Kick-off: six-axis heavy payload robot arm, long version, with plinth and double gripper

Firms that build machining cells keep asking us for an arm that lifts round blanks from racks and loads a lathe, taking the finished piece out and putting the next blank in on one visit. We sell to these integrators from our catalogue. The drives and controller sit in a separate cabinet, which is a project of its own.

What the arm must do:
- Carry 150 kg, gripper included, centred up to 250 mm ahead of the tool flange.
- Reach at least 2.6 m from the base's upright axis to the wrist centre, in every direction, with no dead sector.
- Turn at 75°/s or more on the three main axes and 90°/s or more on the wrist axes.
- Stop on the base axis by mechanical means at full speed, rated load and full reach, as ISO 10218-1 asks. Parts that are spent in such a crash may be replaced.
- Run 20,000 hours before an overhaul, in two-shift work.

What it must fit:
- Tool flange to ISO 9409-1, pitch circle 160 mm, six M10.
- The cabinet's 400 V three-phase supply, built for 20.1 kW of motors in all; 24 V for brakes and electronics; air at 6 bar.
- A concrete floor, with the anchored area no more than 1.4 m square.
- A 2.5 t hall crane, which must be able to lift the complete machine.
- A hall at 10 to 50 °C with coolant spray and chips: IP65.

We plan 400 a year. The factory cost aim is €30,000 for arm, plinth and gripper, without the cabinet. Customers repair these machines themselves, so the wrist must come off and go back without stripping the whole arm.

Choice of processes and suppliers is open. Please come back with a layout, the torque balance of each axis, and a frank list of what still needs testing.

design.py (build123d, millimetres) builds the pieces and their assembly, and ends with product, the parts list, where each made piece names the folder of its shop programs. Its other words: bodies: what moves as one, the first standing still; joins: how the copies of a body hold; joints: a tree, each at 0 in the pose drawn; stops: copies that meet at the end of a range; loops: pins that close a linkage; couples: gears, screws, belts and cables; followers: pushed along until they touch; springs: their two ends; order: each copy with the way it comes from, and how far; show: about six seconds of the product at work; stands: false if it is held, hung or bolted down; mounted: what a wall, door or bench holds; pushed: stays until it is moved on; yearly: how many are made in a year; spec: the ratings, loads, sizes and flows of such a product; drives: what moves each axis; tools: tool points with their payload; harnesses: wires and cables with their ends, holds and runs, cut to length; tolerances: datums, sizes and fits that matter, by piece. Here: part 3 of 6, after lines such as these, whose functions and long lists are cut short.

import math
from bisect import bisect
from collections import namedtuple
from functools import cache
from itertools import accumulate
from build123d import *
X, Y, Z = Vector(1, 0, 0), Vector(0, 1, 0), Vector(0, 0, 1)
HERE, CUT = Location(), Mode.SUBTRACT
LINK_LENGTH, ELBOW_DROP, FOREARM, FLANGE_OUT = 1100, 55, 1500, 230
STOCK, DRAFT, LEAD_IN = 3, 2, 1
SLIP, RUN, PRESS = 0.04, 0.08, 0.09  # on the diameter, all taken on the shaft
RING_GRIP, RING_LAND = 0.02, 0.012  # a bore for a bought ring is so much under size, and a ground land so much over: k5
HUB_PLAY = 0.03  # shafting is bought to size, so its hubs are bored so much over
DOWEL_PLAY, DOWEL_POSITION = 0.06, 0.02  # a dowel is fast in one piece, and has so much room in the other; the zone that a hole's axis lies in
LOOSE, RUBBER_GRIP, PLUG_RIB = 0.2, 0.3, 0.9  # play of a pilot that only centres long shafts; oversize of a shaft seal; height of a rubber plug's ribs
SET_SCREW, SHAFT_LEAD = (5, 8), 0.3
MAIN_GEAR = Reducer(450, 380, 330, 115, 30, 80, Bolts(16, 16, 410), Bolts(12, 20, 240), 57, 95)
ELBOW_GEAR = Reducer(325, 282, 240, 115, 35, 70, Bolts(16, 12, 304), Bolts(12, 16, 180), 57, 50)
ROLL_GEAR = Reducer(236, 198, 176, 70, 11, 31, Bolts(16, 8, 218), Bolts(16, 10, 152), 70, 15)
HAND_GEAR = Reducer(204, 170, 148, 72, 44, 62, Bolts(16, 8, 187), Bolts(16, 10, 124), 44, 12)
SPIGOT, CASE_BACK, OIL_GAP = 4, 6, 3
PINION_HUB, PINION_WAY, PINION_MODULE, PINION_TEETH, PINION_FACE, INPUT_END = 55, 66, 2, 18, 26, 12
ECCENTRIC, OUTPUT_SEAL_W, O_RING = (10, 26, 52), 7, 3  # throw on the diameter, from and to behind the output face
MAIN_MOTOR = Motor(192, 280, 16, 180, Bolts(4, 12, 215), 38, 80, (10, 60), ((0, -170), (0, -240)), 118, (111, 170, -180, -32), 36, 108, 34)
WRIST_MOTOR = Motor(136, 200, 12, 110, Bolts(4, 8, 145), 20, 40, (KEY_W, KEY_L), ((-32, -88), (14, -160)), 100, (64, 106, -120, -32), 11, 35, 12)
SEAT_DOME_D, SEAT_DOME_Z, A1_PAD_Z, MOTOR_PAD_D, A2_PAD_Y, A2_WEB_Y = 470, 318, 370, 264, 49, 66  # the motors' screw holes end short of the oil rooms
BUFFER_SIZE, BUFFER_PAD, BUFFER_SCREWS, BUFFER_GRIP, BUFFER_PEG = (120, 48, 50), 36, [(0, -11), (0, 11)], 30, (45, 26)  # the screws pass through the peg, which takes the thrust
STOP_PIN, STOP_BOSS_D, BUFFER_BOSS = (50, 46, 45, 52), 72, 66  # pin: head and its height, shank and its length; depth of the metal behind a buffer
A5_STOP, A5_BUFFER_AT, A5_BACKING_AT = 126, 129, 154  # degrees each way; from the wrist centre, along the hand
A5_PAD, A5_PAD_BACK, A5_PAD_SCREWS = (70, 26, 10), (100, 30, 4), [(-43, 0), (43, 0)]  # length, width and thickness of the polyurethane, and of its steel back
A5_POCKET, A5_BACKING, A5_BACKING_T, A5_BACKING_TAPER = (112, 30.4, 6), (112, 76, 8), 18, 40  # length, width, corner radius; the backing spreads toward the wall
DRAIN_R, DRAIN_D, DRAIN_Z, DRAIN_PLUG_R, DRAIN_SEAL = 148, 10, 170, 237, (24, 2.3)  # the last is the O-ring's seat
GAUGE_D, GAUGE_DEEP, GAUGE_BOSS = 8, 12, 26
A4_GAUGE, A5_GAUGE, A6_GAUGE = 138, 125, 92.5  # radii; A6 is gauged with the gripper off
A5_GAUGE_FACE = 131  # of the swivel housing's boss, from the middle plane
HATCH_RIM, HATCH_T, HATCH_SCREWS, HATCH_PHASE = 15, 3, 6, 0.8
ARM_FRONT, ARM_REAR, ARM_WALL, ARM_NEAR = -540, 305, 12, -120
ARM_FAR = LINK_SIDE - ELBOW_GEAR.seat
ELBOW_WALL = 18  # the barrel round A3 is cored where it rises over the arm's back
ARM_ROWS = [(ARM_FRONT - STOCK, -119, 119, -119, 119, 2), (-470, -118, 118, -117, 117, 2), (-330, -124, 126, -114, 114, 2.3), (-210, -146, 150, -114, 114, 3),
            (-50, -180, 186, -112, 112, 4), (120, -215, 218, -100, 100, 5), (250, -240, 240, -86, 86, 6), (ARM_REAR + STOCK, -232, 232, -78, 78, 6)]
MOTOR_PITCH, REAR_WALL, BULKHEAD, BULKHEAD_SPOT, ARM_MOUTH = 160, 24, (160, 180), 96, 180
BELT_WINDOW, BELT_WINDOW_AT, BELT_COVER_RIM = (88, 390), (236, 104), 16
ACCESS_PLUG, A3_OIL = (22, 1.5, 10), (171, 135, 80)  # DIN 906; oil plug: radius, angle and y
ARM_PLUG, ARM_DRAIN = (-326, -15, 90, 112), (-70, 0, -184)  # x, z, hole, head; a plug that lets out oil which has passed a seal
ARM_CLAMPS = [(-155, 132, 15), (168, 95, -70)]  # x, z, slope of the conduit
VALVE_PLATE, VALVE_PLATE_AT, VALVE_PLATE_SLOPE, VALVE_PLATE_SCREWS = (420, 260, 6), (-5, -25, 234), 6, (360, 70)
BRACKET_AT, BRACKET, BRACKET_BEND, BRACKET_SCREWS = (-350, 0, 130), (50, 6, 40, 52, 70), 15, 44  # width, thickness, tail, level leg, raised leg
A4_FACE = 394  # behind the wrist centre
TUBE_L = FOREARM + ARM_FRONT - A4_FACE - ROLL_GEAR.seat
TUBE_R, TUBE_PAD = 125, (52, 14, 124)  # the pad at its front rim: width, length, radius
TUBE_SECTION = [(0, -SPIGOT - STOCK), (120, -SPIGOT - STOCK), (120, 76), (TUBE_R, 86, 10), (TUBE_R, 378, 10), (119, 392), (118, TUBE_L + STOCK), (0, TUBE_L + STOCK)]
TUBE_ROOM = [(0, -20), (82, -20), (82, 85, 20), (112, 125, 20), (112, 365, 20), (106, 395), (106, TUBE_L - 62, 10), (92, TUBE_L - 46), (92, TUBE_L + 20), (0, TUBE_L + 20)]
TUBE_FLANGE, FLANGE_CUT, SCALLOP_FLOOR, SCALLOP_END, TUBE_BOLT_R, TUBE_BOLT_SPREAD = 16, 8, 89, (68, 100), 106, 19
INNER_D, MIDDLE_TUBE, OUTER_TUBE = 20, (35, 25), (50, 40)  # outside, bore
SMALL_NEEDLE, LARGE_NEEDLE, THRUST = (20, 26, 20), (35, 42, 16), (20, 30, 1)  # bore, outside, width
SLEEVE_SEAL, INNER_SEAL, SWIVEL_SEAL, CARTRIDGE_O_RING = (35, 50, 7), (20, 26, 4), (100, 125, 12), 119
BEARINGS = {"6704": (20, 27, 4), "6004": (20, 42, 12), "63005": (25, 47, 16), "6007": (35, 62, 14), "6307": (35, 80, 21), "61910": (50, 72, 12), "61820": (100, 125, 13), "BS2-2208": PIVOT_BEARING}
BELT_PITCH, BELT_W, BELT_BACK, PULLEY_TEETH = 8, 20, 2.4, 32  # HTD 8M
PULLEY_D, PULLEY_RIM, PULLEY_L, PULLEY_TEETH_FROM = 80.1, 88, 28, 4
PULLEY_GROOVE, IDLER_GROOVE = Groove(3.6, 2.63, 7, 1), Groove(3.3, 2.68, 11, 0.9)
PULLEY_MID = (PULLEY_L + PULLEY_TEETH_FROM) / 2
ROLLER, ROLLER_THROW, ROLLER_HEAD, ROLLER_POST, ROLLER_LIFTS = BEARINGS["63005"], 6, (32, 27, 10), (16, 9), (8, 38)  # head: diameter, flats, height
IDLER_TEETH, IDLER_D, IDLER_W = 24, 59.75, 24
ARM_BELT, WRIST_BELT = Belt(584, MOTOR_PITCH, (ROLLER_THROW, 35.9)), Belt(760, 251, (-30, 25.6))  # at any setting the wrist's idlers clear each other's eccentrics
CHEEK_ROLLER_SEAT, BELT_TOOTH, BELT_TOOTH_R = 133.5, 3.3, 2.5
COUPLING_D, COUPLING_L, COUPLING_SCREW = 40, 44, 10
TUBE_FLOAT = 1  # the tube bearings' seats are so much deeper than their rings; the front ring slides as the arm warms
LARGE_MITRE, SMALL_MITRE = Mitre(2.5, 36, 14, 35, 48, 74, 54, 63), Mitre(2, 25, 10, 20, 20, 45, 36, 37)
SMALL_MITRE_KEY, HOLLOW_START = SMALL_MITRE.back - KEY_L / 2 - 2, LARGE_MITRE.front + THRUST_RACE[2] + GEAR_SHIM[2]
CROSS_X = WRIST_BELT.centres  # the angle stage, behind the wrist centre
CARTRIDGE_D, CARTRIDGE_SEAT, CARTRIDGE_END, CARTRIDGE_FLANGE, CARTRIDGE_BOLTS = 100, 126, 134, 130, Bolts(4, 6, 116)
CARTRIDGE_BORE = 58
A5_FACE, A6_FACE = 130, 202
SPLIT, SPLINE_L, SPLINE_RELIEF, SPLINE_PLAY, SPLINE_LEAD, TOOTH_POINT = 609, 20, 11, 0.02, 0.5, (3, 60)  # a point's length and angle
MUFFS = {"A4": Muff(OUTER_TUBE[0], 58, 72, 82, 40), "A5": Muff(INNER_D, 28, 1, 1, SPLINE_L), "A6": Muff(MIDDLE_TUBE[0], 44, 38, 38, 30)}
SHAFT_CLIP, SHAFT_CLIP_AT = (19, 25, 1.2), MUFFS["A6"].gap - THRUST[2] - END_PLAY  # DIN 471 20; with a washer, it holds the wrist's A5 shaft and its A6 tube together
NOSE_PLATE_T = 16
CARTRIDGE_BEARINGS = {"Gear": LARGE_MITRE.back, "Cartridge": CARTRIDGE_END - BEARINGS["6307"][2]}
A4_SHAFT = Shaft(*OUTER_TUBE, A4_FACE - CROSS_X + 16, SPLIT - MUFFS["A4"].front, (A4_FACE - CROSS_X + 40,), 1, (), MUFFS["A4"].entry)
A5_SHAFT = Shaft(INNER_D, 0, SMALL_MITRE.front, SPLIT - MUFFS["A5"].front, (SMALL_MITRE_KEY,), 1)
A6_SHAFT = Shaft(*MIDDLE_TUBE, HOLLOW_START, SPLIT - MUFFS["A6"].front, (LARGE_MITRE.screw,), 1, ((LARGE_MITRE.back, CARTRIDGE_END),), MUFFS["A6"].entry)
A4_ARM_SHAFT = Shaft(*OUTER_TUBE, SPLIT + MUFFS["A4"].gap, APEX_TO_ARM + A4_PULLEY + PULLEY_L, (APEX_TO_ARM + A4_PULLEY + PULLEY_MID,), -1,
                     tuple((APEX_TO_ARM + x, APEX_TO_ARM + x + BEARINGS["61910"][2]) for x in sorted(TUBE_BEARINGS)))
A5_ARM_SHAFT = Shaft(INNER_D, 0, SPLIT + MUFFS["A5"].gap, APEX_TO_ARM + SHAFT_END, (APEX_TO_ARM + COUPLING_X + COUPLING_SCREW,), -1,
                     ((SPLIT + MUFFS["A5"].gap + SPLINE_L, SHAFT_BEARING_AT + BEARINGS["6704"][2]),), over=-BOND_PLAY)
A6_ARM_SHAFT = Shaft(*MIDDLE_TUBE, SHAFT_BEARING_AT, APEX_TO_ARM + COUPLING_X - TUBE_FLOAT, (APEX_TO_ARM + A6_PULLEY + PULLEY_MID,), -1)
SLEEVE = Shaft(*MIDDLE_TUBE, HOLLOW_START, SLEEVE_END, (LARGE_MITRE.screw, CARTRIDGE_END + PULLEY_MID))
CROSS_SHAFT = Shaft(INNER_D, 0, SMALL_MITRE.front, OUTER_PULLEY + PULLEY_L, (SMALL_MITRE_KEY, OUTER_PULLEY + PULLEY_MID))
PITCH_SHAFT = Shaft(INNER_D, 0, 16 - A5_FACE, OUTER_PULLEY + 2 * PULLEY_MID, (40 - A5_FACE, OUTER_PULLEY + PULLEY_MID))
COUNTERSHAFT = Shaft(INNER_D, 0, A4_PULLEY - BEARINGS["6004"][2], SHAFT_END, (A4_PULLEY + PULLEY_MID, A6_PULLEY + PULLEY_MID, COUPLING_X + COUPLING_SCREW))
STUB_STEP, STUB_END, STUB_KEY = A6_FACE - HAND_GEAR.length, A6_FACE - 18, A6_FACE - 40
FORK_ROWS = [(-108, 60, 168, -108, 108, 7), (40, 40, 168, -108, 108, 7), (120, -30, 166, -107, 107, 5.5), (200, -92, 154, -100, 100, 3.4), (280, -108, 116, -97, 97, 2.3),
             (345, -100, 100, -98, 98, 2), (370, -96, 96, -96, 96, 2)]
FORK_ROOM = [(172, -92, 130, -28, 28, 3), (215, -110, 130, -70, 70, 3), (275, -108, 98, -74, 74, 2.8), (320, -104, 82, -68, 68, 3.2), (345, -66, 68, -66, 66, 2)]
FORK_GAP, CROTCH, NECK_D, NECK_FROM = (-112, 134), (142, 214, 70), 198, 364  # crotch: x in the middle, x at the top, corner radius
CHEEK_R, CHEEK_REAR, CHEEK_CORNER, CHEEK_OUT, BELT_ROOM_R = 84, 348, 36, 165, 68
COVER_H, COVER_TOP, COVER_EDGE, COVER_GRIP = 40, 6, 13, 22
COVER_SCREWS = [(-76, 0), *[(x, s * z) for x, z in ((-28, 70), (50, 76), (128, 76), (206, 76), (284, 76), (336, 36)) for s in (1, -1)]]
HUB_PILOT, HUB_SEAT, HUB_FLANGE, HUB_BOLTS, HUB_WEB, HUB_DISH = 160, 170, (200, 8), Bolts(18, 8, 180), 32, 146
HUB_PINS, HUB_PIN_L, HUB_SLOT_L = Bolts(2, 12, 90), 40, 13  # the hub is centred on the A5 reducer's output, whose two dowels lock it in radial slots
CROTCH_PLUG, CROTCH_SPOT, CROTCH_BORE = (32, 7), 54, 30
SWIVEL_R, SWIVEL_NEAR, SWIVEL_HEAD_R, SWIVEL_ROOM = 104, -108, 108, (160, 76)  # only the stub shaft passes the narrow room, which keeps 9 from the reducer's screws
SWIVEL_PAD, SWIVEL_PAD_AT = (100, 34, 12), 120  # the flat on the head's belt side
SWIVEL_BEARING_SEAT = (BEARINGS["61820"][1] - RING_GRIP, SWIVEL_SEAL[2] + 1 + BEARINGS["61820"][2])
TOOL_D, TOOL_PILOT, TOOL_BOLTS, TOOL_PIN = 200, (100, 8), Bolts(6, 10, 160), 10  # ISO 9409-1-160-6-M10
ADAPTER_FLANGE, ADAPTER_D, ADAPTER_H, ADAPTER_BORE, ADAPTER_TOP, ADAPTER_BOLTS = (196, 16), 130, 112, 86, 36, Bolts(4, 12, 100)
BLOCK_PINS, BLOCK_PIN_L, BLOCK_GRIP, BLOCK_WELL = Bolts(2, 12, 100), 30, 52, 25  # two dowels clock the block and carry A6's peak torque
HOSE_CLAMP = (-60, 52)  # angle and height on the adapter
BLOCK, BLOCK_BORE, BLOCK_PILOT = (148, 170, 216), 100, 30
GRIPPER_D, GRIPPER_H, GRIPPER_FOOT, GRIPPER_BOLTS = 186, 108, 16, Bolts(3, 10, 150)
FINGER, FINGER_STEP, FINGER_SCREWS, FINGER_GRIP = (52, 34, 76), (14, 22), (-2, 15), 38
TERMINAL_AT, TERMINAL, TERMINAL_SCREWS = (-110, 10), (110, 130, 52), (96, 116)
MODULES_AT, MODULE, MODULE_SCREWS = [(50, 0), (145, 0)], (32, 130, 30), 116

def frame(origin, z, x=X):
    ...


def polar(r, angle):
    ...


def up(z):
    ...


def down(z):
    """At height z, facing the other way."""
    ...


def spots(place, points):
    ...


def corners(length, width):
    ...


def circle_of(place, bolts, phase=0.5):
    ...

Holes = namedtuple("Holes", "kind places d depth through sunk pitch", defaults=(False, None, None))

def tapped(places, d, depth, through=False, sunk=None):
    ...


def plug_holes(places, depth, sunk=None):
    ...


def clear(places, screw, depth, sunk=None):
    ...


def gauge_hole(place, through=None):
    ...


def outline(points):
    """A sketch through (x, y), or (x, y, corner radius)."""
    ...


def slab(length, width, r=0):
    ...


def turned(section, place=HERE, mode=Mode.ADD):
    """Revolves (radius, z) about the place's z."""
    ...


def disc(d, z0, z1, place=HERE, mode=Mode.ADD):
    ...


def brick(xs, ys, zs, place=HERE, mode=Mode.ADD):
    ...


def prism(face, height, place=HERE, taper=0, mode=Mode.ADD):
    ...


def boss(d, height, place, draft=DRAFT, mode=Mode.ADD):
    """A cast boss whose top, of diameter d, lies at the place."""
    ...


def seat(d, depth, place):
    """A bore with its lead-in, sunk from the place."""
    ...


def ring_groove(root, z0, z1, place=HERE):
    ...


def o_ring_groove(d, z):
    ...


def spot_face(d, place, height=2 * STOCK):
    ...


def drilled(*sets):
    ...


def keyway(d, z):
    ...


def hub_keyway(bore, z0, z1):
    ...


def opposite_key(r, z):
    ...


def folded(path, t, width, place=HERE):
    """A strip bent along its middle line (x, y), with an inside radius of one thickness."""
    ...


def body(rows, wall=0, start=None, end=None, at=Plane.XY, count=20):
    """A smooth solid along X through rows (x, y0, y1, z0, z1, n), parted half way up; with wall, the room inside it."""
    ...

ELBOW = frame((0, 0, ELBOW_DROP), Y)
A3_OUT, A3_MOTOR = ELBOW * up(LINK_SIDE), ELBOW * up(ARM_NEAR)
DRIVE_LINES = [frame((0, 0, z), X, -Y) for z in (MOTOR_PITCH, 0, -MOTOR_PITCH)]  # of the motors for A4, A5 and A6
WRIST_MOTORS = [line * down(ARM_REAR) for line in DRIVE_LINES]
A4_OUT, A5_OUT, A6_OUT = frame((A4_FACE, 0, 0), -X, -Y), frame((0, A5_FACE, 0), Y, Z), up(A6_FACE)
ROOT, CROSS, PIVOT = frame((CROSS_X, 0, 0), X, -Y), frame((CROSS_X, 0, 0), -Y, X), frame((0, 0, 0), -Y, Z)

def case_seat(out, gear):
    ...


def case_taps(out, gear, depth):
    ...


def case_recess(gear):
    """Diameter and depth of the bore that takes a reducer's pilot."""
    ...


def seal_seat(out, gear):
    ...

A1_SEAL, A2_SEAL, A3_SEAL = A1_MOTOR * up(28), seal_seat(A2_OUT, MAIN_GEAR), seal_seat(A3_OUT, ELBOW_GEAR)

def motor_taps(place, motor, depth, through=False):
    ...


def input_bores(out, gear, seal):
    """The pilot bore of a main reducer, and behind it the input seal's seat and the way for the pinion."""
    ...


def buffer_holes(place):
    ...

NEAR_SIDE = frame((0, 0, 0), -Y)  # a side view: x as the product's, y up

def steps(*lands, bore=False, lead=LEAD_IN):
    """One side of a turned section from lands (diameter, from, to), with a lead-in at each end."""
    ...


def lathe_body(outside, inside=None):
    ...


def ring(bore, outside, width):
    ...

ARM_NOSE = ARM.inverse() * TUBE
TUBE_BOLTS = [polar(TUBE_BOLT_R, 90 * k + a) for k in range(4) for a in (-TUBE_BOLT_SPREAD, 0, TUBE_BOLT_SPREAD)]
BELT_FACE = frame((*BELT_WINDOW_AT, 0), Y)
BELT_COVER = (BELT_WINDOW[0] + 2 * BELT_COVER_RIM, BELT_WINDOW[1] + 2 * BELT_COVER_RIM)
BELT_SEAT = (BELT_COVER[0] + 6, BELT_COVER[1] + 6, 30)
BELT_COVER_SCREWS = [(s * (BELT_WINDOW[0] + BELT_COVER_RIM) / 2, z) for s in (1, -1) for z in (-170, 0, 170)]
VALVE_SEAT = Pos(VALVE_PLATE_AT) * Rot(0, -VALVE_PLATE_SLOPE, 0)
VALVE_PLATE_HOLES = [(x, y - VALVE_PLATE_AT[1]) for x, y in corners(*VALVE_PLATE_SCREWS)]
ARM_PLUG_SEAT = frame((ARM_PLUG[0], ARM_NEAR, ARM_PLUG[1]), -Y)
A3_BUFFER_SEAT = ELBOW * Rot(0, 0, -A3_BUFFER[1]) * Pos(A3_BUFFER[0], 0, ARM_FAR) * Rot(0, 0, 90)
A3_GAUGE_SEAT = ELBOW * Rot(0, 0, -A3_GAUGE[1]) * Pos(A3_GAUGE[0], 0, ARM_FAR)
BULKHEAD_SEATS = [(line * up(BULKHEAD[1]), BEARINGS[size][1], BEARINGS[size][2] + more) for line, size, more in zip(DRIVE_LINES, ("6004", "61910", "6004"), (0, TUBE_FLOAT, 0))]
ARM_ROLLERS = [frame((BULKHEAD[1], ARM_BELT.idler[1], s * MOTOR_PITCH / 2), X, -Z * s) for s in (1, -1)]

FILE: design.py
ARM_HOLES = {"case": case_taps(A3_OUT, ELBOW_GEAR, 28), "A3 motor": motor_taps(A3_MOTOR, MAIN_MOTOR, 22),
             "wrist motors": tapped([p for m in WRIST_MOTORS for p in motor_taps(m, WRIST_MOTOR, 0).places], 8, 16),
             "tube": tapped(spots(ARM_NOSE, TUBE_BOLTS), 10, 25),
             "belt cover": tapped(spots(BELT_FACE, BELT_COVER_SCREWS), 6, 12),
             "access": Holes("tap", [place * up(ARM_REAR - BULKHEAD[1]) for place in ARM_ROLLERS], ACCESS_PLUG[0], REAR_WALL, True, pitch=ACCESS_PLUG[1]),
             "rollers": tapped(ARM_ROLLERS, 8, BULKHEAD[1] - BULKHEAD[0], True, (20, STOCK)),
             "oil": plug_holes([ELBOW * Rot(0, 0, -A3_OIL[1]) * frame((A3_OIL[0], 0, A3_OIL[2]), X, Z)], 34)._replace(through=False),
             "drain": plug_holes([Pos(ARM_DRAIN) * down(0)], 24), "buffer": buffer_holes(A3_BUFFER_SEAT), "gauge": gauge_hole(A3_GAUGE_SEAT),
             "clamps": tapped([frame((x, ARM_NEAR, z), -Y) * Rot(0, 0, slope) for x, z, slope in ARM_CLAMPS], 8, 16),
             "valve plate": tapped(spots(VALVE_SEAT, VALVE_PLATE_HOLES), 8, 16),
             "bracket": tapped(spots(Pos(BRACKET_AT), [(0, -BRACKET_SCREWS / 2), (0, BRACKET_SCREWS / 2)]), 8, 16)}


def elbow_barrel(inside=0):
    """The barrel round A3, so far inside its skin."""
    r = ELBOW_GEAR.flange / 2 + 6 - inside
    turned([(0, -70), (r - 50, -70), (r + 5, 0), (r, ARM_FAR + STOCK), (0, ARM_FAR + STOCK)], ELBOW * Rot(0, 0, 90))


@cache
def arm_housing_room():
    with BuildPart() as room:
        add(body(ARM_ROWS, ARM_WALL, at=Plane.XZ))
        elbow_barrel(ELBOW_WALL)
        brick((ARM_FRONT + 34, ARM_REAR - REAR_WALL), (-200, 200), (-300, 300), mode=Mode.INTERSECT)
        brick((BULKHEAD[0], BULKHEAD[1] + STOCK), (-200, 200), (-300, 300), mode=CUT)
        boss(ELBOW_GEAR.flange - 6, 80, seal_seat(A3_OUT, ELBOW_GEAR) * down(-16), 6, CUT)
        boss(MOTOR_PAD_D - 14, 50, A3_MOTOR * up(32), mode=CUT)
        brick((-30, 30), (-45, 45), (-28, 0), Pos(BRACKET_AT), CUT)
        boss(STOP_BOSS_D - 12, BUFFER_BOSS, A3_BUFFER_SEAT * down(-BUFFER_BOSS), 10, CUT)
        disc(ARM_MOUTH - 2 * STOCK, -40, 10, ARM_NOSE)
        disc(BEARINGS["61910"][1] - 14, BULKHEAD[0] - 5, BULKHEAD[1] + 10, DRIVE_LINES[1])
        for motor in WRIST_MOTORS:
            disc(WRIST_MOTOR.pilot - 2 * STOCK, -10, REAR_WALL + 5, motor)
        disc(MAIN_MOTOR.pilot - 20, -10, 60, A3_MOTOR)
        disc(ARM_PLUG[2] - 2 * STOCK, -50, 10, ARM_PLUG_SEAT)
        prism(slab(*BELT_WINDOW, 20), 80, BELT_FACE * up(-70))
    return room.part


@cache
def arm_housing_outside():
    with BuildPart() as arm:
        add(body(ARM_ROWS, at=Plane.XZ))
        elbow_barrel()
        boss(ELBOW_GEAR.pilot - 4 * STOCK, 55, A3_SEAL * down(STOCK), mode=CUT)
        prism(slab(MAIN_MOTOR.side + 20, MAIN_MOTOR.side + 20, 30), STOCK - ARM_NEAR, ELBOW * down(0), DRAFT)
        prism(slab(BELT_COVER[0] + 8, BELT_COVER[1] + 8, 36), BELT_WINDOW_AT[1] + STOCK, BELT_FACE * up(-BELT_WINDOW_AT[1]), DRAFT)
        prism(slab(BUFFER_SIZE[0], STOP_BOSS_D + 8, 24), ARM_FAR + STOCK, A3_BUFFER_SEAT * up(-ARM_FAR), DRAFT)
        boss(GAUGE_BOSS, 34, A3_GAUGE_SEAT * up(STOCK), 10)
        boss(ARM_PLUG[3] + 4, 36, ARM_PLUG_SEAT * up(STOCK), 15)
        prism(outline([(-190, ELBOW_DROP - 6), (-95, ELBOW_DROP - 20), (-95, ELBOW_DROP + 20), (-190, ELBOW_DROP + 6)]), 18, NEAR_SIDE * up(100), 10)
        for place in ARM_HOLES["clamps"].places:
            boss(42, 110, place * up(STOCK))
        pads = [(Pos(BRACKET_AT), 42), (Pos(ARM_DRAIN) * down(STOCK), 36)] + [(VALVE_SEAT * Pos(s * VALVE_PLATE_SCREWS[0] / 2, -VALVE_PLATE_AT[1]), 52) for s in (1, -1)]
        for top, half in pads:
            extrude(top * NEAR_SIDE * Pos(0, STOCK - 45) * slab(40, 90, 5), half, both=True, taper=1.2)
    return arm.part


@cache
def arm_housing_casting():
    with BuildPart() as arm:
        add(arm_housing_outside())
        add(arm_housing_room(), mode=CUT)
    return arm.part


def make_arm_housing():
    with BuildPart() as arm:
        add(arm_housing_casting())
        brick((ARM_FRONT, ARM_REAR), (ARM_NEAR, ARM_FAR), (-300, 300), mode=Mode.INTERSECT)
        prism(slab(*BELT_SEAT), 40, BELT_FACE, mode=CUT)
        brick((-220, 220), (-100, 100), (0, 10), VALVE_SEAT, CUT)
        brick((-30, 30), (-50, 50), (0, 10), Pos(BRACKET_AT), CUT)
        input_bores(A3_OUT, ELBOW_GEAR, A3_SEAL)
        seat(MAIN_MOTOR.pilot, SPIGOT + 1, A3_MOTOR * down(0))
        seat(ARM_MOUTH, SPIGOT + 1 + NOSE_PLATE_T, ARM_NOSE)
        seat(ARM_PLUG[2], 20, ARM_PLUG_SEAT)
        seat(BUFFER_PEG[0], BUFFER_PEG[1] + 1, A3_BUFFER_SEAT)
        for motor, (place, outside, width) in zip(WRIST_MOTORS, BULKHEAD_SEATS):
            seat(WRIST_MOTOR.pilot, REAR_WALL + 1, motor * down(0))
            spot_face(BULKHEAD_SPOT, place)
            seat(outside - RING_GRIP, width, place)
            disc(outside - 6, BULKHEAD[0] - BULKHEAD[1] - 1, 0, place, CUT)
        drilled(*ARM_HOLES.values())
    return arm.part


def nose_plate_section():
    _, d, w = BEARINGS["61910"]
    return steps((ARM_MOUTH + PRESS, -NOSE_PLATE_T, 0)), steps((d - 6, -NOSE_PLATE_T, -w - TUBE_FLOAT), (d, -w - TUBE_FLOAT, 0), bore=True)


def make_nose_plate():
    """Carries the front bearing of the arm's three shafts"""
    with BuildPart() as plate:
        lathe_body(*nose_plate_section())
    return plate.part


def make_belt_cover():
    with BuildPart() as cover:
        prism(slab(*BELT_COVER, 32), HATCH_T)
        drilled(clear(spots(up(HATCH_T), BELT_COVER_SCREWS), 6, HATCH_T))
    return cover.part


VALVE_HOLES = {"terminal": tapped(spots(Pos(*TERMINAL_AT, VALVE_PLATE[2]), corners(*TERMINAL_SCREWS)), 5, VALVE_PLATE[2], True),
               "modules": tapped([Pos(x, y + s * MODULE_SCREWS / 2, VALVE_PLATE[2]) for x, y in MODULES_AT for s in (1, -1)], 5, VALVE_PLATE[2], True)}


def make_valve_plate():
    with BuildPart() as plate:
        prism(slab(*VALVE_PLATE[:2], 6), VALVE_PLATE[2])
        drilled(clear(spots(up(VALVE_PLATE[2]), VALVE_PLATE_HOLES), 8, VALVE_PLATE[2]), *VALVE_HOLES.values())
    return plate.part


BALL_SEAT = Pos(BRACKET[3], 0, BRACKET[1] / 2) * Rot(0, -BRACKET_BEND, 0) * Pos(BRACKET[4] - 25, 0, BRACKET[1] / 2)
BRACKET_HOLES = {"ball": clear([BALL_SEAT], 8, BRACKET[1])}


def make_conduit_bracket():
    width, t, tail, level, raised = BRACKET
    run, rise = polar(raised, BRACKET_BEND)
    with BuildPart() as bracket:
        folded([(-tail, t / 2), (level, t / 2), (level + run, t / 2 + rise)], t, width, NEAR_SIDE)
        drilled(clear(spots(up(t), [(-BRACKET_SCREWS / 2, 0), (BRACKET_SCREWS / 2, 0)]), 8, t), *BRACKET_HOLES.values())
    return bracket.part


TUBE_HOLES = {"flange": clear(spots(down(0), TUBE_BOLTS), 10, TUBE_FLANGE), "case": case_taps(up(TUBE_L + ROLL_GEAR.seat), ROLL_GEAR, 18),
              "gauge": gauge_hole(Pos(0, A4_GAUGE, TUBE_L), 24)}


@cache
def forearm_tube_casting():
    scallop = outline([(SCALLOP_FLOOR, TUBE_FLANGE + STOCK), (130, TUBE_FLANGE + STOCK), (130, SCALLOP_END[1]), (SCALLOP_FLOOR, SCALLOP_END[0], 20)])
    with BuildPart() as tube:
        turned(TUBE_SECTION, Rot(0, 0, 45))
        lug = outline([(110, TUBE_L - 34), (122, TUBE_L - 24, 10), (A4_GAUGE + 12, TUBE_L - 24, 3), (A4_GAUGE + 12, TUBE_L + STOCK), (110, TUBE_L + STOCK)])
        extrude(Plane.YZ * lug, GAUGE_BOSS / 2, both=True, taper=DRAFT)
        width, length, r = TUBE_PAD
        extrude(Plane.YZ * Pos(8 - r, TUBE_L - STOCK - length / 2) * slab(16, length, 3), width / 2, both=True, taper=DRAFT)
        turned(TUBE_ROOM, mode=CUT)
        for k in range(4):
            prism(scallop, 200, Rot(0, 0, 90 * k) * NEAR_SIDE * up(-100), mode=CUT)
    return tube.part


def make_forearm_tube():
    r = (ARM_MOUTH - LOOSE) / 2
    with BuildPart() as tube:
        add(forearm_tube_casting())
        turned([(0, -SPIGOT), (r - LEAD_IN, -SPIGOT), (r, LEAD_IN - SPIGOT), (r, 0), (160, 0), (160, TUBE_L), (0, TUBE_L)], mode=Mode.INTERSECT)
        seat(*case_recess(ROLL_GEAR), up(TUBE_L))
        for k in range(4):
            brick((SCALLOP_FLOOR + 1, 130), (-100, 100), (TUBE_FLANGE, TUBE_FLANGE + FLANGE_CUT), Rot(0, 0, 90 * k), CUT)
        drilled(*TUBE_HOLES.values())
    return tube.part


# ======== Wrist housings
CHEEK_FACE = NEAR_SIDE * up(CHEEK_OUT)
HUB_FACE = A5_OUT * up(HUB_SEAT - A5_FACE)
CROTCH_FACE = frame((CROTCH[0] + 18, 0, 0), -X, Y)
A5_BUFFER_SEATS = [Rot(turn, 0, 0) * Rot(0, A5_STOP - 90, 0) * frame((SWIVEL_HEAD_R + A5_PAD[2] + A5_PAD_BACK[2], 0, A5_BUFFER_AT), -X, Y) for turn in (0, 180)]
FORK_HOLES = {"carrier": tapped(circle_of(A4_OUT * down(0), ROLL_GEAR.carrier_bolts), 10, 23),
              "root": tapped(circle_of(ROOT * up(CARTRIDGE_SEAT), CARTRIDGE_BOLTS, 0), 6, 14),
              "cross": tapped(circle_of(CROSS * up(CARTRIDGE_SEAT), CARTRIDGE_BOLTS, 0), 6, 14),
              "pivot": tapped(circle_of(PIVOT * up(CARTRIDGE_SEAT), CARTRIDGE_BOLTS, 0), 6, 15, True),
              "cover": tapped(spots(CHEEK_FACE, COVER_SCREWS), 6, 15),
              "hub": tapped(circle_of(HUB_FACE, HUB_BOLTS), 8, 20),
              "buffers": tapped([p for place in A5_BUFFER_SEATS for p in spots(place, A5_PAD_SCREWS)], 5, 10),
              "rollers": tapped([frame((CROSS_X / 2 + s * WRIST_BELT.idler[0] + ROLLER_THROW, -CHEEK_ROLLER_SEAT, WRIST_BELT.idler[1]), -Y) for s in (1, -1)], 8, 16),
              "A4 gauge": gauge_hole(frame((CHEEK_REAR - 1, -A4_GAUGE, 0), X, Y + Z))._replace(sunk=(14, STOCK)), "A5 gauge": gauge_hole(frame((0, FORK_GAP[1] + 30, A5_GAUGE), Y), 26),
              "oil": plug_holes([Pos(CROSS_X, 20) * side for side in (up(NECK_D / 2), down(-NECK_D / 2))], 28)}


def cheek_outline(less=0):
    r, rear, corner = CHEEK_R - less, CHEEK_REAR - less, CHEEK_CORNER - less
    with BuildSketch() as side:
        Circle(r)
        add(outline([(0, -r), (rear - 2, -r, corner), (rear + 1, 0, 300), (rear - 2, r, corner), (0, r)]))
    return side.face()


def belt_room():
    with BuildSketch() as room:
        SlotCenterPoint((CROSS_X / 2, 0), (CROSS_X, 0), 2 * BELT_ROOM_R)
    return room.face()


@cache
def wrist_fork_outside():
    middle, top, r = CROTCH
    with BuildPart() as fork:
        add(body(FORK_ROWS, start=(-FORK_ROWS[0][0], "y"), count=24))
        prism(cheek_outline(), CHEEK_OUT + STOCK - 20, NEAR_SIDE * up(20))
        disc(NECK_D, -SPIGOT - STOCK, A4_FACE - NECK_FROM, A4_OUT * Rot(0, 0, 90))
        disc(HUB_FLANGE[0] + 2, -45, STOCK, HUB_FACE)
        for place in FORK_HOLES["oil"].places:
            boss(28, 12, place, 30)
        plans = [up(z) * outline([(-150, FORK_GAP[0] - more), (x, FORK_GAP[0] - more, r), (x, FORK_GAP[1] + more, r), (-150, FORK_GAP[1] + more)])
                 for z, x, more in ((-112, top, 2.5), (0, middle, 0), (112, top, 2.5))]
        loft(plans, ruled=True, mode=CUT)
        prism(slab(GAUGE_BOSS, 22, 4), 44, Pos(0, FORK_GAP[1] + 17) * down(A5_GAUGE + 11), -DRAFT)
    return fork.part


@cache
def wrist_fork_casting():
    with BuildPart() as fork:
        add(wrist_fork_outside())
        with BuildPart(mode=CUT):
            add(body(FORK_ROOM))
            for place in A5_BUFFER_SEATS:
                prism(slab(*A5_BACKING), A5_BACKING_T, place * Pos(0, A5_BUFFER_AT - A5_BACKING_AT, -A5_BACKING_T), -A5_BACKING_TAPER, CUT)
        prism(belt_room(), 60, NEAR_SIDE * up(CARTRIDGE_SEAT + STOCK), mode=CUT)
        for line in (ROOT, CROSS, PIVOT):
            disc(CARTRIDGE_D - 2 * STOCK, 40, 160, line, CUT)
        disc(CARTRIDGE_FLANGE - 4, CARTRIDGE_SEAT + STOCK, 160, ROOT, CUT)
        disc(HUB_PILOT - 2 * STOCK, -60, 10, HUB_FACE, CUT)
        for place in FORK_HOLES["rollers"].places:
            boss(22, 8, place * up(STOCK), 20)
    return fork.part


def make_wrist_fork():
    with BuildPart() as fork:
        add(wrist_fork_casting())
        brick((-150, A4_FACE + SPIGOT), (-CHEEK_OUT, HUB_SEAT), (-150, 150), mode=Mode.INTERSECT)
        seat(ROLL_GEAR.carrier, SPIGOT, A4_OUT * down(-SPIGOT))
        for line in (ROOT, CROSS, PIVOT):
            spot_face(CARTRIDGE_FLANGE + 2, line * up(CARTRIDGE_SEAT), 30)
            seat(CARTRIDGE_D, CARTRIDGE_BORE, line * up(CARTRIDGE_SEAT))
        for place in FORK_HOLES["rollers"].places:
            spot_face(30, place)
        seat(HUB_PILOT, 40, HUB_FACE)
        spot_face(CROTCH_SPOT, CROTCH_FACE, 20)
        seat(CROTCH_PLUG[0], CROTCH_BORE, CROTCH_FACE)
        for place in A5_BUFFER_SEATS:
            prism(slab(*A5_POCKET), A5_PAD[2] + A5_PAD_BACK[2], place, mode=CUT)
        drilled(*FORK_HOLES.values())
    return fork.part


WRIST_COVER_HOLES = {"rim": clear(spots(up(COVER_GRIP), COVER_SCREWS), 6, COVER_GRIP, (11, COVER_H - COVER_GRIP))}


@cache
def wrist_cover_casting():
    with BuildPart() as cover:
        prism(cheek_outline(), COVER_H + STOCK, up(-STOCK), 1.2)
        fillet(cover.faces().sort_by(Axis.Z)[-1].edges(), COVER_EDGE)
        with BuildPart(mode=CUT) as room:
            prism(belt_room(), COVER_H - COVER_TOP + STOCK, up(-STOCK), 4)
            fillet(room.faces().sort_by(Axis.Z)[-1].edges(), 8)
    return cover.part


def make_wrist_cover():
    with BuildPart() as cover:
        add(wrist_cover_casting())
        split(bisect_by=Plane.XY)
        drilled(*WRIST_COVER_HOLES.values())
    return cover.part


SWIVEL_SIDE = PIVOT * up(-SWIVEL_NEAR)
SWIVEL_HOLES = {"A5 case": case_taps(A5_OUT, HAND_GEAR, 20), "A6 case": case_taps(A6_OUT, HAND_GEAR, 20), "A6 gauge": gauge_hole(case_seat(A6_OUT, HAND_GEAR) * Pos(-A6_GAUGE, 0)),
                "A5 gauge": gauge_hole(frame((0, A5_GAUGE_FACE, A5_GAUGE), Y)), "oil": plug_holes([down(8 - SWIVEL_R)], 18, (30, 10))}

@cache
def swivel_housing_outside():
    far, top = A5_FACE - HAND_GEAR.seat + STOCK, A6_FACE - HAND_GEAR.seat + STOCK
    with BuildPart() as swivel:
        turned([(0, 10), (SWIVEL_R - 8, 10), (SWIVEL_R - 2, top - 45, 20), (SWIVEL_HEAD_R, top - 30), (SWIVEL_HEAD_R, top), (0, top)])
        prism(outline([(far, 0), (120, 0), (120, SWIVEL_R + 6), (far, SWIVEL_R + 4)]), 240, frame((-120, 0, 0), X, Y), mode=CUT)
        turned([(0, -far), (SWIVEL_R - 1, -far), (SWIVEL_R + 1, 0), (SWIVEL_R - 4, 80, 30), (CHEEK_R, STOCK - SWIVEL_NEAR), (0, STOCK - SWIVEL_NEAR)], PIVOT * Rot(0, 0, 180))
        boss(GAUGE_BOSS - 4, 36, SWIVEL_HOLES["A5 gauge"].places[0] * up(STOCK))
        prism(slab(*SWIVEL_PAD), 30, frame((0, SWIVEL_NEAR - 1, SWIVEL_PAD_AT), Y), -2 * DRAFT)
    return swivel.part


@cache
def swivel_housing_casting():
    r, neck = SWIVEL_ROOM[0] / 2, BEARINGS["61820"][1] / 2 - 4
    with BuildPart() as swivel:
        add(swivel_housing_outside())
        turned([(0, -80), (r, -80), (r, 74, 16), (neck, 76), (neck, 120), (0, 120)], PIVOT * Rot(0, 0, 180), CUT)
        disc(SWIVEL_ROOM[1], 0, 160, mode=CUT)
    return swivel.part


def make_swivel_housing():
    with BuildPart() as swivel:
        add(swivel_housing_casting())
        for out, d in ((A5_OUT, 2 * SWIVEL_R + 4), (A6_OUT, 2 * SWIVEL_HEAD_R + 4)):
            spot_face(d, case_seat(out, HAND_GEAR))
            seat(*case_recess(HAND_GEAR), case_seat(out, HAND_GEAR))
        spot_face(2 * SWIVEL_R - 10, SWIVEL_SIDE)
        spot_face(GAUGE_BOSS, SWIVEL_HOLES["A5 gauge"].places[0])
        seat(*SWIVEL_BEARING_SEAT, SWIVEL_SIDE)
        drilled(*SWIVEL_HOLES.values())
    return swivel.part


HUB_TOP = HUB_SEAT - A5_FACE + HUB_FLANGE[1]
PITCH_HUB = steps((HUB_PILOT - SLIP, -SPIGOT, HUB_SEAT - A5_FACE), (HUB_FLANGE[0], HUB_SEAT - A5_FACE, HUB_TOP))
HUB_HOLES = {"carrier": clear(circle_of(up(HUB_WEB), HAND_GEAR.carrier_bolts), 10, HUB_WEB), "cheek": clear(circle_of(up(HUB_TOP), HUB_BOLTS), 8, HUB_FLANGE[1])}
HUB_SLOT, HUB_SLOTS = SlotOverall(HUB_SLOT_L, HUB_PINS.d + DOWEL_PLAY).face(), circle_of(HERE, HUB_PINS, 0)


def make_pitch_hub():
    """Ties the A5 reducer's output to the fork's far cheek."""
    with BuildPart() as hub:
        lathe_body(PITCH_HUB)
        seat(HAND_GEAR.carrier, SPIGOT, down(-SPIGOT))
        seat(HUB_DISH, HUB_TOP - HUB_WEB, up(HUB_TOP))
        drilled(*HUB_HOLES.values())
        for place in HUB_SLOTS:
            prism(HUB_SLOT, HUB_WEB, place, mode=CUT)
    return hub.part


FLANGE_T = FLANGE_OUT - A6_FACE
TOOL_FLANGE = steps((TOOL_D, -SPIGOT, FLANGE_T))
FLANGE_HOLES = {"carrier": clear(circle_of(up(FLANGE_T - 12), HAND_GEAR.carrier_bolts), 10, FLANGE_T - 12, (18, 12)),
                "tool": tapped(circle_of(up(FLANGE_T), TOOL_BOLTS), 10, 20),
                "pin": Holes("ream", [Pos(TOOL_BOLTS.circle / 2, 0, FLANGE_T)], TOOL_PIN, 12), "gauge": gauge_hole(Pos(-A6_GAUGE, 0, FLANGE_T), FLANGE_T + SPIGOT)}


def make_tool_flange():
    with BuildPart() as flange:
        lathe_body(TOOL_FLANGE)
        seat(HAND_GEAR.carrier, SPIGOT, down(-SPIGOT))
        seat(*TOOL_PILOT, up(FLANGE_T))
        drilled(*FLANGE_HOLES.values())
    return flange.part


# ======== Wrist drive
def needle_seats(shaft):
    """Place, diameter and depth. An end in the oil takes a seal before its bearing; the reducer carries the A4 shaft's front end, and a ball bearing the A6 arm shaft's."""
    _, d, width = LARGE_NEEDLE if shaft.d == OUTER_TUBE[0] else SMALL_NEEDLE
    ends = [(up(shaft.end), width), (down(shaft.start), width + (INNER_SEAL[2] + 1) * (shaft.start == HOLLOW_START))]
    return [(place, d - RING_GRIP, depth) for place, depth in ends[:1 + (shaft not in (A4_SHAFT, A6_ARM_SHAFT))] if shaft.bore]


def ball_seats(shaft):
    """Likewise, with a square shoulder for the outer ring."""
    _, d, width = BEARINGS["6704"]
    return [(splined_end(shaft), d - RING_GRIP, width)] * (shaft is A6_ARM_SHAFT)


def spline_outline(d, play):
    teeth = d - 2
    gap = tooth_gap(1, teeth, play)
    return [tuple(Vector(teeth / 2 + v, u).rotate(Axis.Z, (k + 0.5) * 360 / teeth))[:2] for k in range(teeth) for u, v in gap[4:] + gap[:4]]


def splined_end(shaft):
    return up(shaft.end) if shaft.splined > 0 else down(shaft.start)


def shaft_grooves(shaft):
    """Root, from and to, behind the splined end: the hob's run-out, and on the wrist's solid shaft the circlip's groove."""
    clip = MUFFS["A5"].gap - SHAFT_CLIP_AT
    return [(shaft.d - 4.6, -shaft.spline - SPLINE_RELIEF, -shaft.spline), (SHAFT_CLIP[0], clip - 0.1, clip + SHAFT_CLIP[2])][:1 + (shaft is A5_SHAFT)]


def shaft_points(shaft):
    return up(shaft.end), shaft.d - 2, 0.5, shaft.d / 2 - 1, shaft.d / 2 + 2


def point_teeth(end, teeth, phase, inner, outer):
    """A V between each two teeth, across the end of a spline from radius inner to outer; it begins in a cone."""
    deep, angle = TOOTH_POINT
    half = (deep + 0.2) * math.tan(math.radians(angle / 2))
    with BuildPart(mode=Mode.PRIVATE) as vee:
        extrude(Plane.YZ * outline([(0, -deep), (half, 0.2), (-half, 0.2)]), outer - inner, X)
        revolve(Plane.YZ * outline([(0, -deep), (half, 0.2), (0, 0.2)]), Axis.Z, 180)
    add([end * Rot(0, 0, (k + phase) * 360 / teeth) * Pos(inner, 0) * vee.part for k in range(teeth)], mode=CUT)


def plain_shaft(shaft):
    with BuildPart() as part:
        disc(shaft.d, shaft.start, shaft.end)
        chamfer(part.edges().filter_by(GeomType.CIRCLE), SHAFT_LEAD)
        for land in shaft.lands:
            (disc if shaft.over > 0 else ring_groove)(shaft.d + shaft.over, *land)
        if shaft.bore:
            disc(shaft.bore, shaft.start, shaft.end, mode=CUT)
        for end, d, depth in needle_seats(shaft):
            turned([(0, 0), (d / 2, 0), (d / 2, -depth), (0, -depth - 0.3 * d)], end, CUT)
        for end, d, depth in ball_seats(shaft):
            turned([(0, 0), (d / 2 + SHAFT_LEAD, 0), (d / 2, -SHAFT_LEAD), (d / 2, -depth), (0, -depth)], end, CUT)
        if shaft.splined:
            end, r = splined_end(shaft), shaft.d / 2
            turned([(r - SPLINE_LEAD, 0), (r + 1, 0), (r + 1, -SPLINE_LEAD - 1)], end, CUT)
            for groove in shaft_grooves(shaft):
                ring_groove(*groove, end)
            with BuildSketch(Plane(end)):
                Circle(r + 1)
                add(outline(spline_outline(shaft.d, SPLINE_PLAY)), mode=CUT)
            extrude(amount=-shaft.spline - 1, mode=CUT)
        if shaft.splined > 0:
            point_teeth(*shaft_points(shaft))
        for z in shaft.keys:
            keyway(shaft.d, z)
    return part.part


def make_a4_shaft():
    return plain_shaft(A4_SHAFT)


def make_a5_shaft():
    return plain_shaft(A5_SHAFT)


def make_a6_shaft():
    return plain_shaft(A6_SHAFT)


def make_a4_arm_shaft():
    return plain_shaft(A4_ARM_SHAFT)


def make_a5_arm_shaft():
    return plain_shaft(A5_ARM_SHAFT)


def make_a6_arm_shaft():
    return plain_shaft(A6_ARM_SHAFT)


def muff_ends(muff):
    return -muff.front - muff.entry, muff.gap + SPLINE_L


def muff_section(muff):
    return steps((muff.d, *muff_ends(muff)), lead=SPLINE_LEAD), steps((muff.shaft - 3.6, *muff_ends(muff)), bore=True, lead=SPLINE_LEAD)


def muff_points(muff):
    """The Vs run through the wall, so the mouth is a crown that also centres the shaft."""
    return down(muff_ends(muff)[0]), muff.shaft - 2, 0, muff.shaft / 2 - 4, muff.d / 2 + 2


def splined_muff(muff):
    mouth, rear = muff_ends(muff)
    with BuildPart() as part:
        lathe_body(*muff_section(muff))
        prism(outline(spline_outline(muff.shaft, 0)), rear - mouth, up(mouth), mode=CUT)
        point_teeth(*muff_points(muff))
    return part.part


def make_a4_muff():
    return splined_muff(MUFFS["A4"])


def make_a5_muff():
    return splined_muff(MUFFS["A5"])


def make_a6_muff():
    return splined_muff(MUFFS["A6"])


def make_sleeve():
    return plain_shaft(SLEEVE)


def make_cross_shaft():
    return plain_shaft(CROSS_SHAFT)


def make_pitch_shaft():
    return plain_shaft(PITCH_SHAFT)


def make_countershaft():
    return plain_shaft(COUNTERSHAFT)


STUB = steps((LARGE_MITRE.bore, LARGE_MITRE.front, LARGE_MITRE.back), (40, LARGE_MITRE.back, STUB_STEP), (INNER_D, STUB_STEP, STUB_END))
STUB_KEYS = [(LARGE_MITRE.bore, LARGE_MITRE.screw), (INNER_D, STUB_KEY)]


def make_stub_shaft():
    with BuildPart() as stub:
        lathe_body(STUB)
        for d, z in STUB_KEYS:
            keyway(d, z)
    return stub.part


SLEEVE_SEAL_AT = CARTRIDGE_BEARINGS["Cartridge"] - 2


def cartridge_section():
    (_, small, w), (_, large, _), (nose, rear), seal = BEARINGS["6007"], BEARINGS["6307"], CARTRIDGE_BEARINGS.values(), SLEEVE_SEAL_AT - SLEEVE_SEAL[2]
    return (steps((CARTRIDGE_D - SLIP / 2, nose, CARTRIDGE_SEAT), (CARTRIDGE_FLANGE, CARTRIDGE_SEAT, CARTRIDGE_END)),
            steps((small - RING_GRIP, nose, nose + w), (small - 6, nose + w, seal - 3), (SLEEVE_SEAL[1] - 3, seal - 3, seal), (SLEEVE_SEAL[1], seal, SLEEVE_SEAL_AT),
                  (large - 10, SLEEVE_SEAL_AT, rear), (large - RING_GRIP, rear, CARTRIDGE_END), bore=True))


CARTRIDGE_HOLES = {"flange": clear(circle_of(up(CARTRIDGE_END), CARTRIDGE_BOLTS, 0), 6, CARTRIDGE_END - CARTRIDGE_SEAT)}


def make_bearing_cartridge():
    """Carries a large mitre gear's shaft; the one on A5 is also the swivel housing's trunnion."""
    with BuildPart() as cartridge:
        lathe_body(*cartridge_section())
        ring_groove(*o_ring_groove(CARTRIDGE_D, CARTRIDGE_O_RING))
        drilled(*CARTRIDGE_HOLES.values())
    return cartridge.part


def pulley_section(bore):
    rim = PULLEY_TEETH_FROM / 2
    return (steps((bore + 7, 0, rim), (PULLEY_RIM, rim, PULLEY_TEETH_FROM), (PULLEY_D, PULLEY_TEETH_FROM, PULLEY_L), lead=SHAFT_LEAD),
            steps((bore + HUB_PLAY, 0, PULLEY_L), bore=True, lead=SHAFT_LEAD))


def pulley_holes(bore):
    return {"set screw": tapped([opposite_key(PULLEY_D / 2, PULLEY_MID)], SET_SCREW[0], (PULLEY_D - bore) / 2 + 1, True)}


def groove_flank(d, form, cutter=0):
    """Half a groove that lies on +x: its bottom, both ends of the straight flank, and where the tip's arc meets the land; or the path of a cutter of that radius."""
    centre, out, way = Vector(d / 2 - form.deep + form.root, 0), Vector(*polar(1, 90 + form.flank)), Vector(*polar(1, form.flank))
    start = centre + out * (form.root + form.tip)
    tip = start + way * (math.sqrt((d / 2 - form.tip) ** 2 - start.dot(out) ** 2) - start.dot(way))
    return centre - X * (form.root - cutter), centre + out * (form.root - cutter), tip - out * (form.tip + cutter), tip + tip.normalized() * (form.tip + cutter)


def belt_grooves(d, teeth, form, z0, z1):
    bottom, *flank = groove_flank(d, form)
    sides = [[Vector(p.X, s * p.Y) for p in flank] for s in (1, -1)]
    with BuildSketch(mode=Mode.PRIVATE) as groove:
        with BuildLine():
            ThreePointArc(sides[0][0], bottom, sides[1][0])
            for root, shoulder, land in sides:
                Line(root, shoulder)
                TangentArc(shoulder, land, tangent=shoulder - root)
                Line(land, (d, 0))
        make_face()
    with BuildSketch(Plane.XY.offset(z0)) as grooves, PolarLocations(0, teeth):
        add(groove.sketch)
    extrude(grooves.sketch, z1 - z0, Z, mode=CUT)


def pulley(bore):
    with BuildPart() as wheel:
        lathe_body(*pulley_section(bore))
        belt_grooves(PULLEY_D, PULLEY_TEETH, PULLEY_GROOVE, PULLEY_TEETH_FROM, PULLEY_L)
        hub_keyway(bore, 0, PULLEY_L)
        drilled(*pulley_holes(bore).values())
    return wheel.part


def make_shaft_pulley():
    return pulley(INNER_D)


def make_sleeve_pulley():
    return pulley(MIDDLE_TUBE[0])


def make_tube_pulley():
    return pulley(OUTER_TUBE[0])


COUPLING = steps((COUPLING_D, 0, COUPLING_L)), steps((INNER_D + HUB_PLAY, 0, COUPLING_L), bore=True, lead=SHAFT_LEAD)
COUPLING_HOLES = {"set screws": tapped([opposite_key(COUPLING_D / 2, z) for z in (COUPLING_SCREW, COUPLING_L - COUPLING_SCREW)], SET_SCREW[0], (COUPLING_D - INNER_D) / 2 + 1, True)}


def make_coupling():
    with BuildPart() as coupling:
        lathe_body(*COUPLING)
        hub_keyway(INNER_D, 0, COUPLING_L)
        drilled(*COUPLING_HOLES.values())
    return coupling.part


ROLLER_ECCENTRIC = steps((ROLLER[0] + RING_GRIP / 2, 0, ROLLER[2]), (ROLLER_HEAD[0], ROLLER[2], ROLLER[2] + ROLLER_HEAD[2]), lead=SHAFT_LEAD)
ROLLER_TOP = up(ROLLER[2] + ROLLER_HEAD[2])
ROLLER_HOLES = {"bolt": Holes("drill", [Pos(ROLLER_THROW, 0, ROLLER[2] + 2)], 8.4, ROLLER[2] + 2, True, (14, ROLLER_HEAD[2] - 2))}
IDLER_ENDS = ((ROLLER[2] - IDLER_W) / 2, (ROLLER[2] + IDLER_W) / 2)
IDLER = steps((IDLER_D, *IDLER_ENDS), lead=SHAFT_LEAD), steps((ROLLER[1] - 5, IDLER_ENDS[0], 0), (ROLLER[1] - 1.5 * RING_GRIP, 0, IDLER_ENDS[1]), bore=True, lead=SHAFT_LEAD)


def make_idler_pulley():
    with BuildPart() as wheel:
        lathe_body(*IDLER)
        belt_grooves(IDLER_D, IDLER_TEETH, IDLER_GROOVE, *IDLER_ENDS)
    return wheel.part


def make_roller_eccentric():
    d, flats, height = ROLLER_HEAD
    with BuildPart() as eccentric:
        lathe_body(ROLLER_ECCENTRIC)
        for side in (1, -1):
            brick((-d, d), (side * flats / 2, side * d), (-height, 0), ROLLER_TOP, CUT)
        drilled(*ROLLER_HOLES.values())
    return eccentric.part


def make_short_post():
    return ring(*ROLLER_POST[::-1], ROLLER_LIFTS[0])


def make_long_post():
    return ring(*ROLLER_POST[::-1], ROLLER_LIFTS[1])


# ======== Double gripper
ADAPTER = steps((TOOL_PILOT[0] - SLIP, -6, 0), (ADAPTER_FLANGE[0], 0, ADAPTER_FLANGE[1]), (ADAPTER_D, ADAPTER_FLANGE[1], ADAPTER_H), (BLOCK_PILOT - SLIP, ADAPTER_H, ADAPTER_H + SPIGOT))
ADAPTER_HOLES = {"flange": clear(circle_of(up(ADAPTER_FLANGE[1]), TOOL_BOLTS), 10, ADAPTER_FLANGE[1]),
                 "pin": Holes("ream", [Pos(TOOL_BOLTS.circle / 2, 0, ADAPTER_FLANGE[1])], TOOL_PIN, ADAPTER_FLANGE[1], True),
                 "block": tapped(circle_of(up(ADAPTER_H), ADAPTER_BOLTS), ADAPTER_BOLTS.d, 29),
                 "block pins": Holes("ream", circle_of(up(ADAPTER_H), BLOCK_PINS, 0), BLOCK_PINS.d, BLOCK_PIN_L / 2 + 1),
                 "clamp": tapped([Rot(0, 0, HOSE_CLAMP[0]) * frame((ADAPTER_D / 2 - 4, 0, HOSE_CLAMP[1]), X, -Y)], 8, 19, True, (46, 5))}


def make_gripper_adapter():
    with BuildPart() as adapter:
        lathe_body(ADAPTER)
        seat(ADAPTER_BORE, ADAPTER_H - ADAPTER_TOP - ADAPTER[0][1], down(ADAPTER[0][1]))
        drilled(*ADAPTER_HOLES.values())
    return adapter.part


GRIPPER_SEATS = [frame((s * BLOCK[0] / 2, 0, BLOCK[2] / 2), X * s, -Z) for s in (-1, 1)]
BLOCK_HOLES = {"adapter": clear(circle_of(up(BLOCK_GRIP), ADAPTER_BOLTS), ADAPTER_BOLTS.d, BLOCK_GRIP, (BLOCK_WELL, BLOCK[2] - BLOCK_GRIP)),
               "pins": Holes("ream", circle_of(down(0), BLOCK_PINS, 0), BLOCK_PINS.d + DOWEL_PLAY, BLOCK_PIN_L / 2 + 2),
               "grippers": tapped([p for place in GRIPPER_SEATS for p in circle_of(place, GRIPPER_BOLTS)], 10, 22)}


def make_gripper_block():
    with BuildPart() as block:
        Box(*BLOCK, align=(Align.CENTER, Align.CENTER, Align.MIN))
        for place in GRIPPER_SEATS:
            seat(BLOCK_BORE, BLOCK[0] / 2, place)
        seat(BLOCK_PILOT, SPIGOT + 1, down(0))
        drilled(*BLOCK_HOLES.values())
    return block.part


FINGER_HOLES = {"jaw": clear(spots(up(FINGER_GRIP), [(x, 0) for x in FINGER_SCREWS]), 8, FINGER_GRIP, (14, FINGER[2] - FINGER_GRIP))}


def make_finger():
    """Stepped, so that a blank stops against it."""
    length, width, height = FINGER
    with BuildPart() as finger:
        Box(*FINGER, align=(Align.CENTER, Align.CENTER, Align.MIN))
        brick((-length / 2, FINGER_STEP[0] - length / 2), (-width, width), (height - FINGER_STEP[1], height), mode=CUT)
        drilled(*FINGER_HOLES.values())
    return finger.part


# ======== Bought: reducers
def main_bearing_sizes(gear):
    """Bore, outside and width of a reducer's two angular-contact bearings, and where they stand."""
    width = round(gear.length / 6)
    return gear.carrier - 4, (gear.carrier + gear.pilot) / 2, width, (-CASE_BACK - 10 - width, 4 - gear.length)


def o_ring_place(gear):
    return -(gear.seat + gear.length) / 2


def make_reducer_case(gear):
    _, race, width, levels = main_bearing_sizes(gear)
    with BuildPart() as case:
        lathe_body(steps((gear.pilot - SLIP, -gear.length, -gear.seat), (gear.flange, -gear.seat, -gear.front), (gear.pilot, -gear.front, -CASE_BACK)),
                   steps((gear.carrier + 1, -gear.length, -CASE_BACK), bore=True))
        for z, w in [(z, width) for z in levels] + [(-CASE_BACK - OUTPUT_SEAL_W, OUTPUT_SEAL_W)]:
            disc(race, z, z + w, mode=CUT)
        ring_groove(*o_ring_groove(gear.pilot, o_ring_place(gear)))
        drilled(clear(circle_of(up(-gear.front), gear.case_bolts), gear.case_bolts.d, gear.seat - gear.front))
        if gear is HAND_GEAR:
            disc(GAUGE_D + 2, -gear.seat, -gear.front, Pos(-A6_GAUGE, 0), CUT)
    return case.part


def carrier_holes(gear):
    places, d = circle_of(HERE, gear.carrier_bolts), gear.carrier_bolts.d
    return clear(places, d, gear.length) if gear is ROLL_GEAR else tapped(places, d, 2 * d + 2)


OIL_PORT = plug_holes([Pos(0, DRAIN_R)], 22)  # of a main reducer; it stays plugged on A2
CARRIER_PINS = Holes("ream", circle_of(HERE, HUB_PINS, 0), HUB_PINS.d, HUB_PIN_L / 2 + 1)  # of a hand reducer


def make_reducer_carrier(gear):
    race, _, width, levels = main_bearing_sizes(gear)
    marks = [-gear.length, *(z + more for z in levels[::-1] for more in (-0.05, width + 0.05)), 0]
    with BuildPart() as carrier:
        lathe_body(steps(*[(race - RUN if k % 2 else gear.carrier - SLIP, a, b) for k, (a, b) in enumerate(zip(marks, marks[1:]))]))
        disc(gear.bore, -gear.length, 0.1 - INPUT_END, mode=CUT)
        if gear is ROLL_GEAR:
            disc(OUTER_TUBE[0], -gear.length, 0, mode=CUT)
        if gear in (ROLL_GEAR, HAND_GEAR):
            disc(gear.bore + ECCENTRIC[0], -ECCENTRIC[2] - 0.05, 0.05 - ECCENTRIC[1], mode=CUT)
        drilled(carrier_holes(gear))
        if gear is HAND_GEAR:
            drilled(CARRIER_PINS)
        if gear is MAIN_GEAR:  # the port drains the gear room's floor and the ring over the output seal
            drilled(OIL_PORT)
            disc(DRAIN_D, 0, DRAIN_R, frame((0, 0, -INPUT_END - DRAIN_D / 2 + 1), Y), CUT)
            disc(3, DRAIN_R, gear.carrier / 2, frame((0, 0, -CASE_BACK - OUTPUT_SEAL_W - 1), Y), CUT)
    return carrier.part


def make_main_bearing(gear):
    return ring(*main_bearing_sizes(gear)[:3])


def make_lip_seal(shaft, outside, width):
    """Its open side, toward +z, faces the oil."""
    r, lip, t = (outside + RUBBER_GRIP) / 2, shaft / 2 - 0.45, min((outside - shaft) / 10, 1)
    with BuildPart() as seal:
        turned([(lip + t, 0), (r, 0), (r, width), (r - 1.5 * t, width), (r - 1.5 * t, 2 * t), (lip + 2.5 * t, 2 * t), (lip + 2 * t, width - t), (lip, width - t), (lip, width - 3 * t)])
    return seal.part


def make_output_seal(gear):
    return make_lip_seal(gear.carrier, main_bearing_sizes(gear)[1], OUTPUT_SEAL_W)


def make_o_ring(d):
    with BuildPart() as seal:
        Torus(d / 2 - 0.3 * O_RING, O_RING / 2)
    return seal.part


def make_face_ring(outside):
    with BuildPart() as seal:
        Torus((outside - O_RING) / 2, O_RING / 2)
    return seal.part


def tooth_gap(module, teeth, backlash):
    """The gap between two involute teeth, as (across, above the pitch circle)."""
    pitch = module * teeth / 2
    base = pitch * math.cos(math.radians(20))
    involute = lambda r: math.tan(a := math.acos(min(base / r, 1))) - a
    radii = [pitch + module * k for k in (-1.25, -0.4, 0.4, 1.2)]
    flank = [polar(r, math.degrees((math.pi * module / 4 + backlash) / pitch + involute(r) - involute(pitch))) for r in radii]
    return [(y, x - pitch) for x, y in flank] + [(-y, x - pitch) for x, y in flank[::-1]]


def make_input_pinion(reach):
    """A main reducer's input gear, from the motor's flange; reach is the distance to the output face."""
    tip, shaft, (key, _) = reach - INPUT_END, MAIN_MOTOR.shaft, MAIN_MOTOR.key
    socket, journal = MAIN_MOTOR.shaft_length + 2, reach - MAIN_GEAR.length - 20
    waist = [(PINION_HUB, 6, socket + 10), (40, socket + 10, journal), (PINION_HUB, journal, tip - PINION_FACE)] if journal > socket + 30 else [(PINION_HUB, 6, tip - PINION_FACE)]
    with BuildPart() as pinion:
        lathe_body(steps(*waist))
        with BuildSketch(Plane.XY.offset(tip - PINION_FACE)):
            Circle(PINION_MODULE * (PINION_TEETH / 2 + 1))
            with PolarLocations(PINION_MODULE * PINION_TEETH / 2, PINION_TEETH):
                add(outline([(v, u) for u, v in tooth_gap(PINION_MODULE, PINION_TEETH, 0.05)]), mode=CUT)
        extrude(amount=PINION_FACE)
        disc(shaft - RING_GRIP, 0, socket, mode=CUT)
        brick((0, shaft / 2 + 3.3), (-key / 2, key / 2), (0, socket), mode=CUT)
    return pinion.part


def make_eccentric(gear, bore):
    """A wrist reducer's hollow input shaft. No anvil reaches a hand reducer's, so its keyed shaft slides in."""
    d, (more, front, back), play = gear.bore - RUN, ECCENTRIC, HUB_PLAY if gear is HAND_GEAR else -RING_GRIP
    with BuildPart() as shaft:
        lathe_body(steps((d, -gear.length, -back), (d + more, -back, -front), (d, -front, -INPUT_END)), steps((bore + play, -gear.length, -16), (bore - 8, -16, -INPUT_END), bore=True))
        hub_keyway(bore, -gear.length, -18)
    return shaft.part


# ======== Bought: servomotors
def motor_inside(motor):
    """Bore, outside, from and to of stator, brake and resolver."""
    s, n = motor.side, motor.length
    return {"stator": motor.stator, "brake": (motor.shaft + 1, round(0.6 * s), round(-0.8 * n), round(-0.66 * n)),
            "resolver": (motor.shaft + 1, motor.shaft + 26, round(-0.94 * n), round(-0.86 * n))}
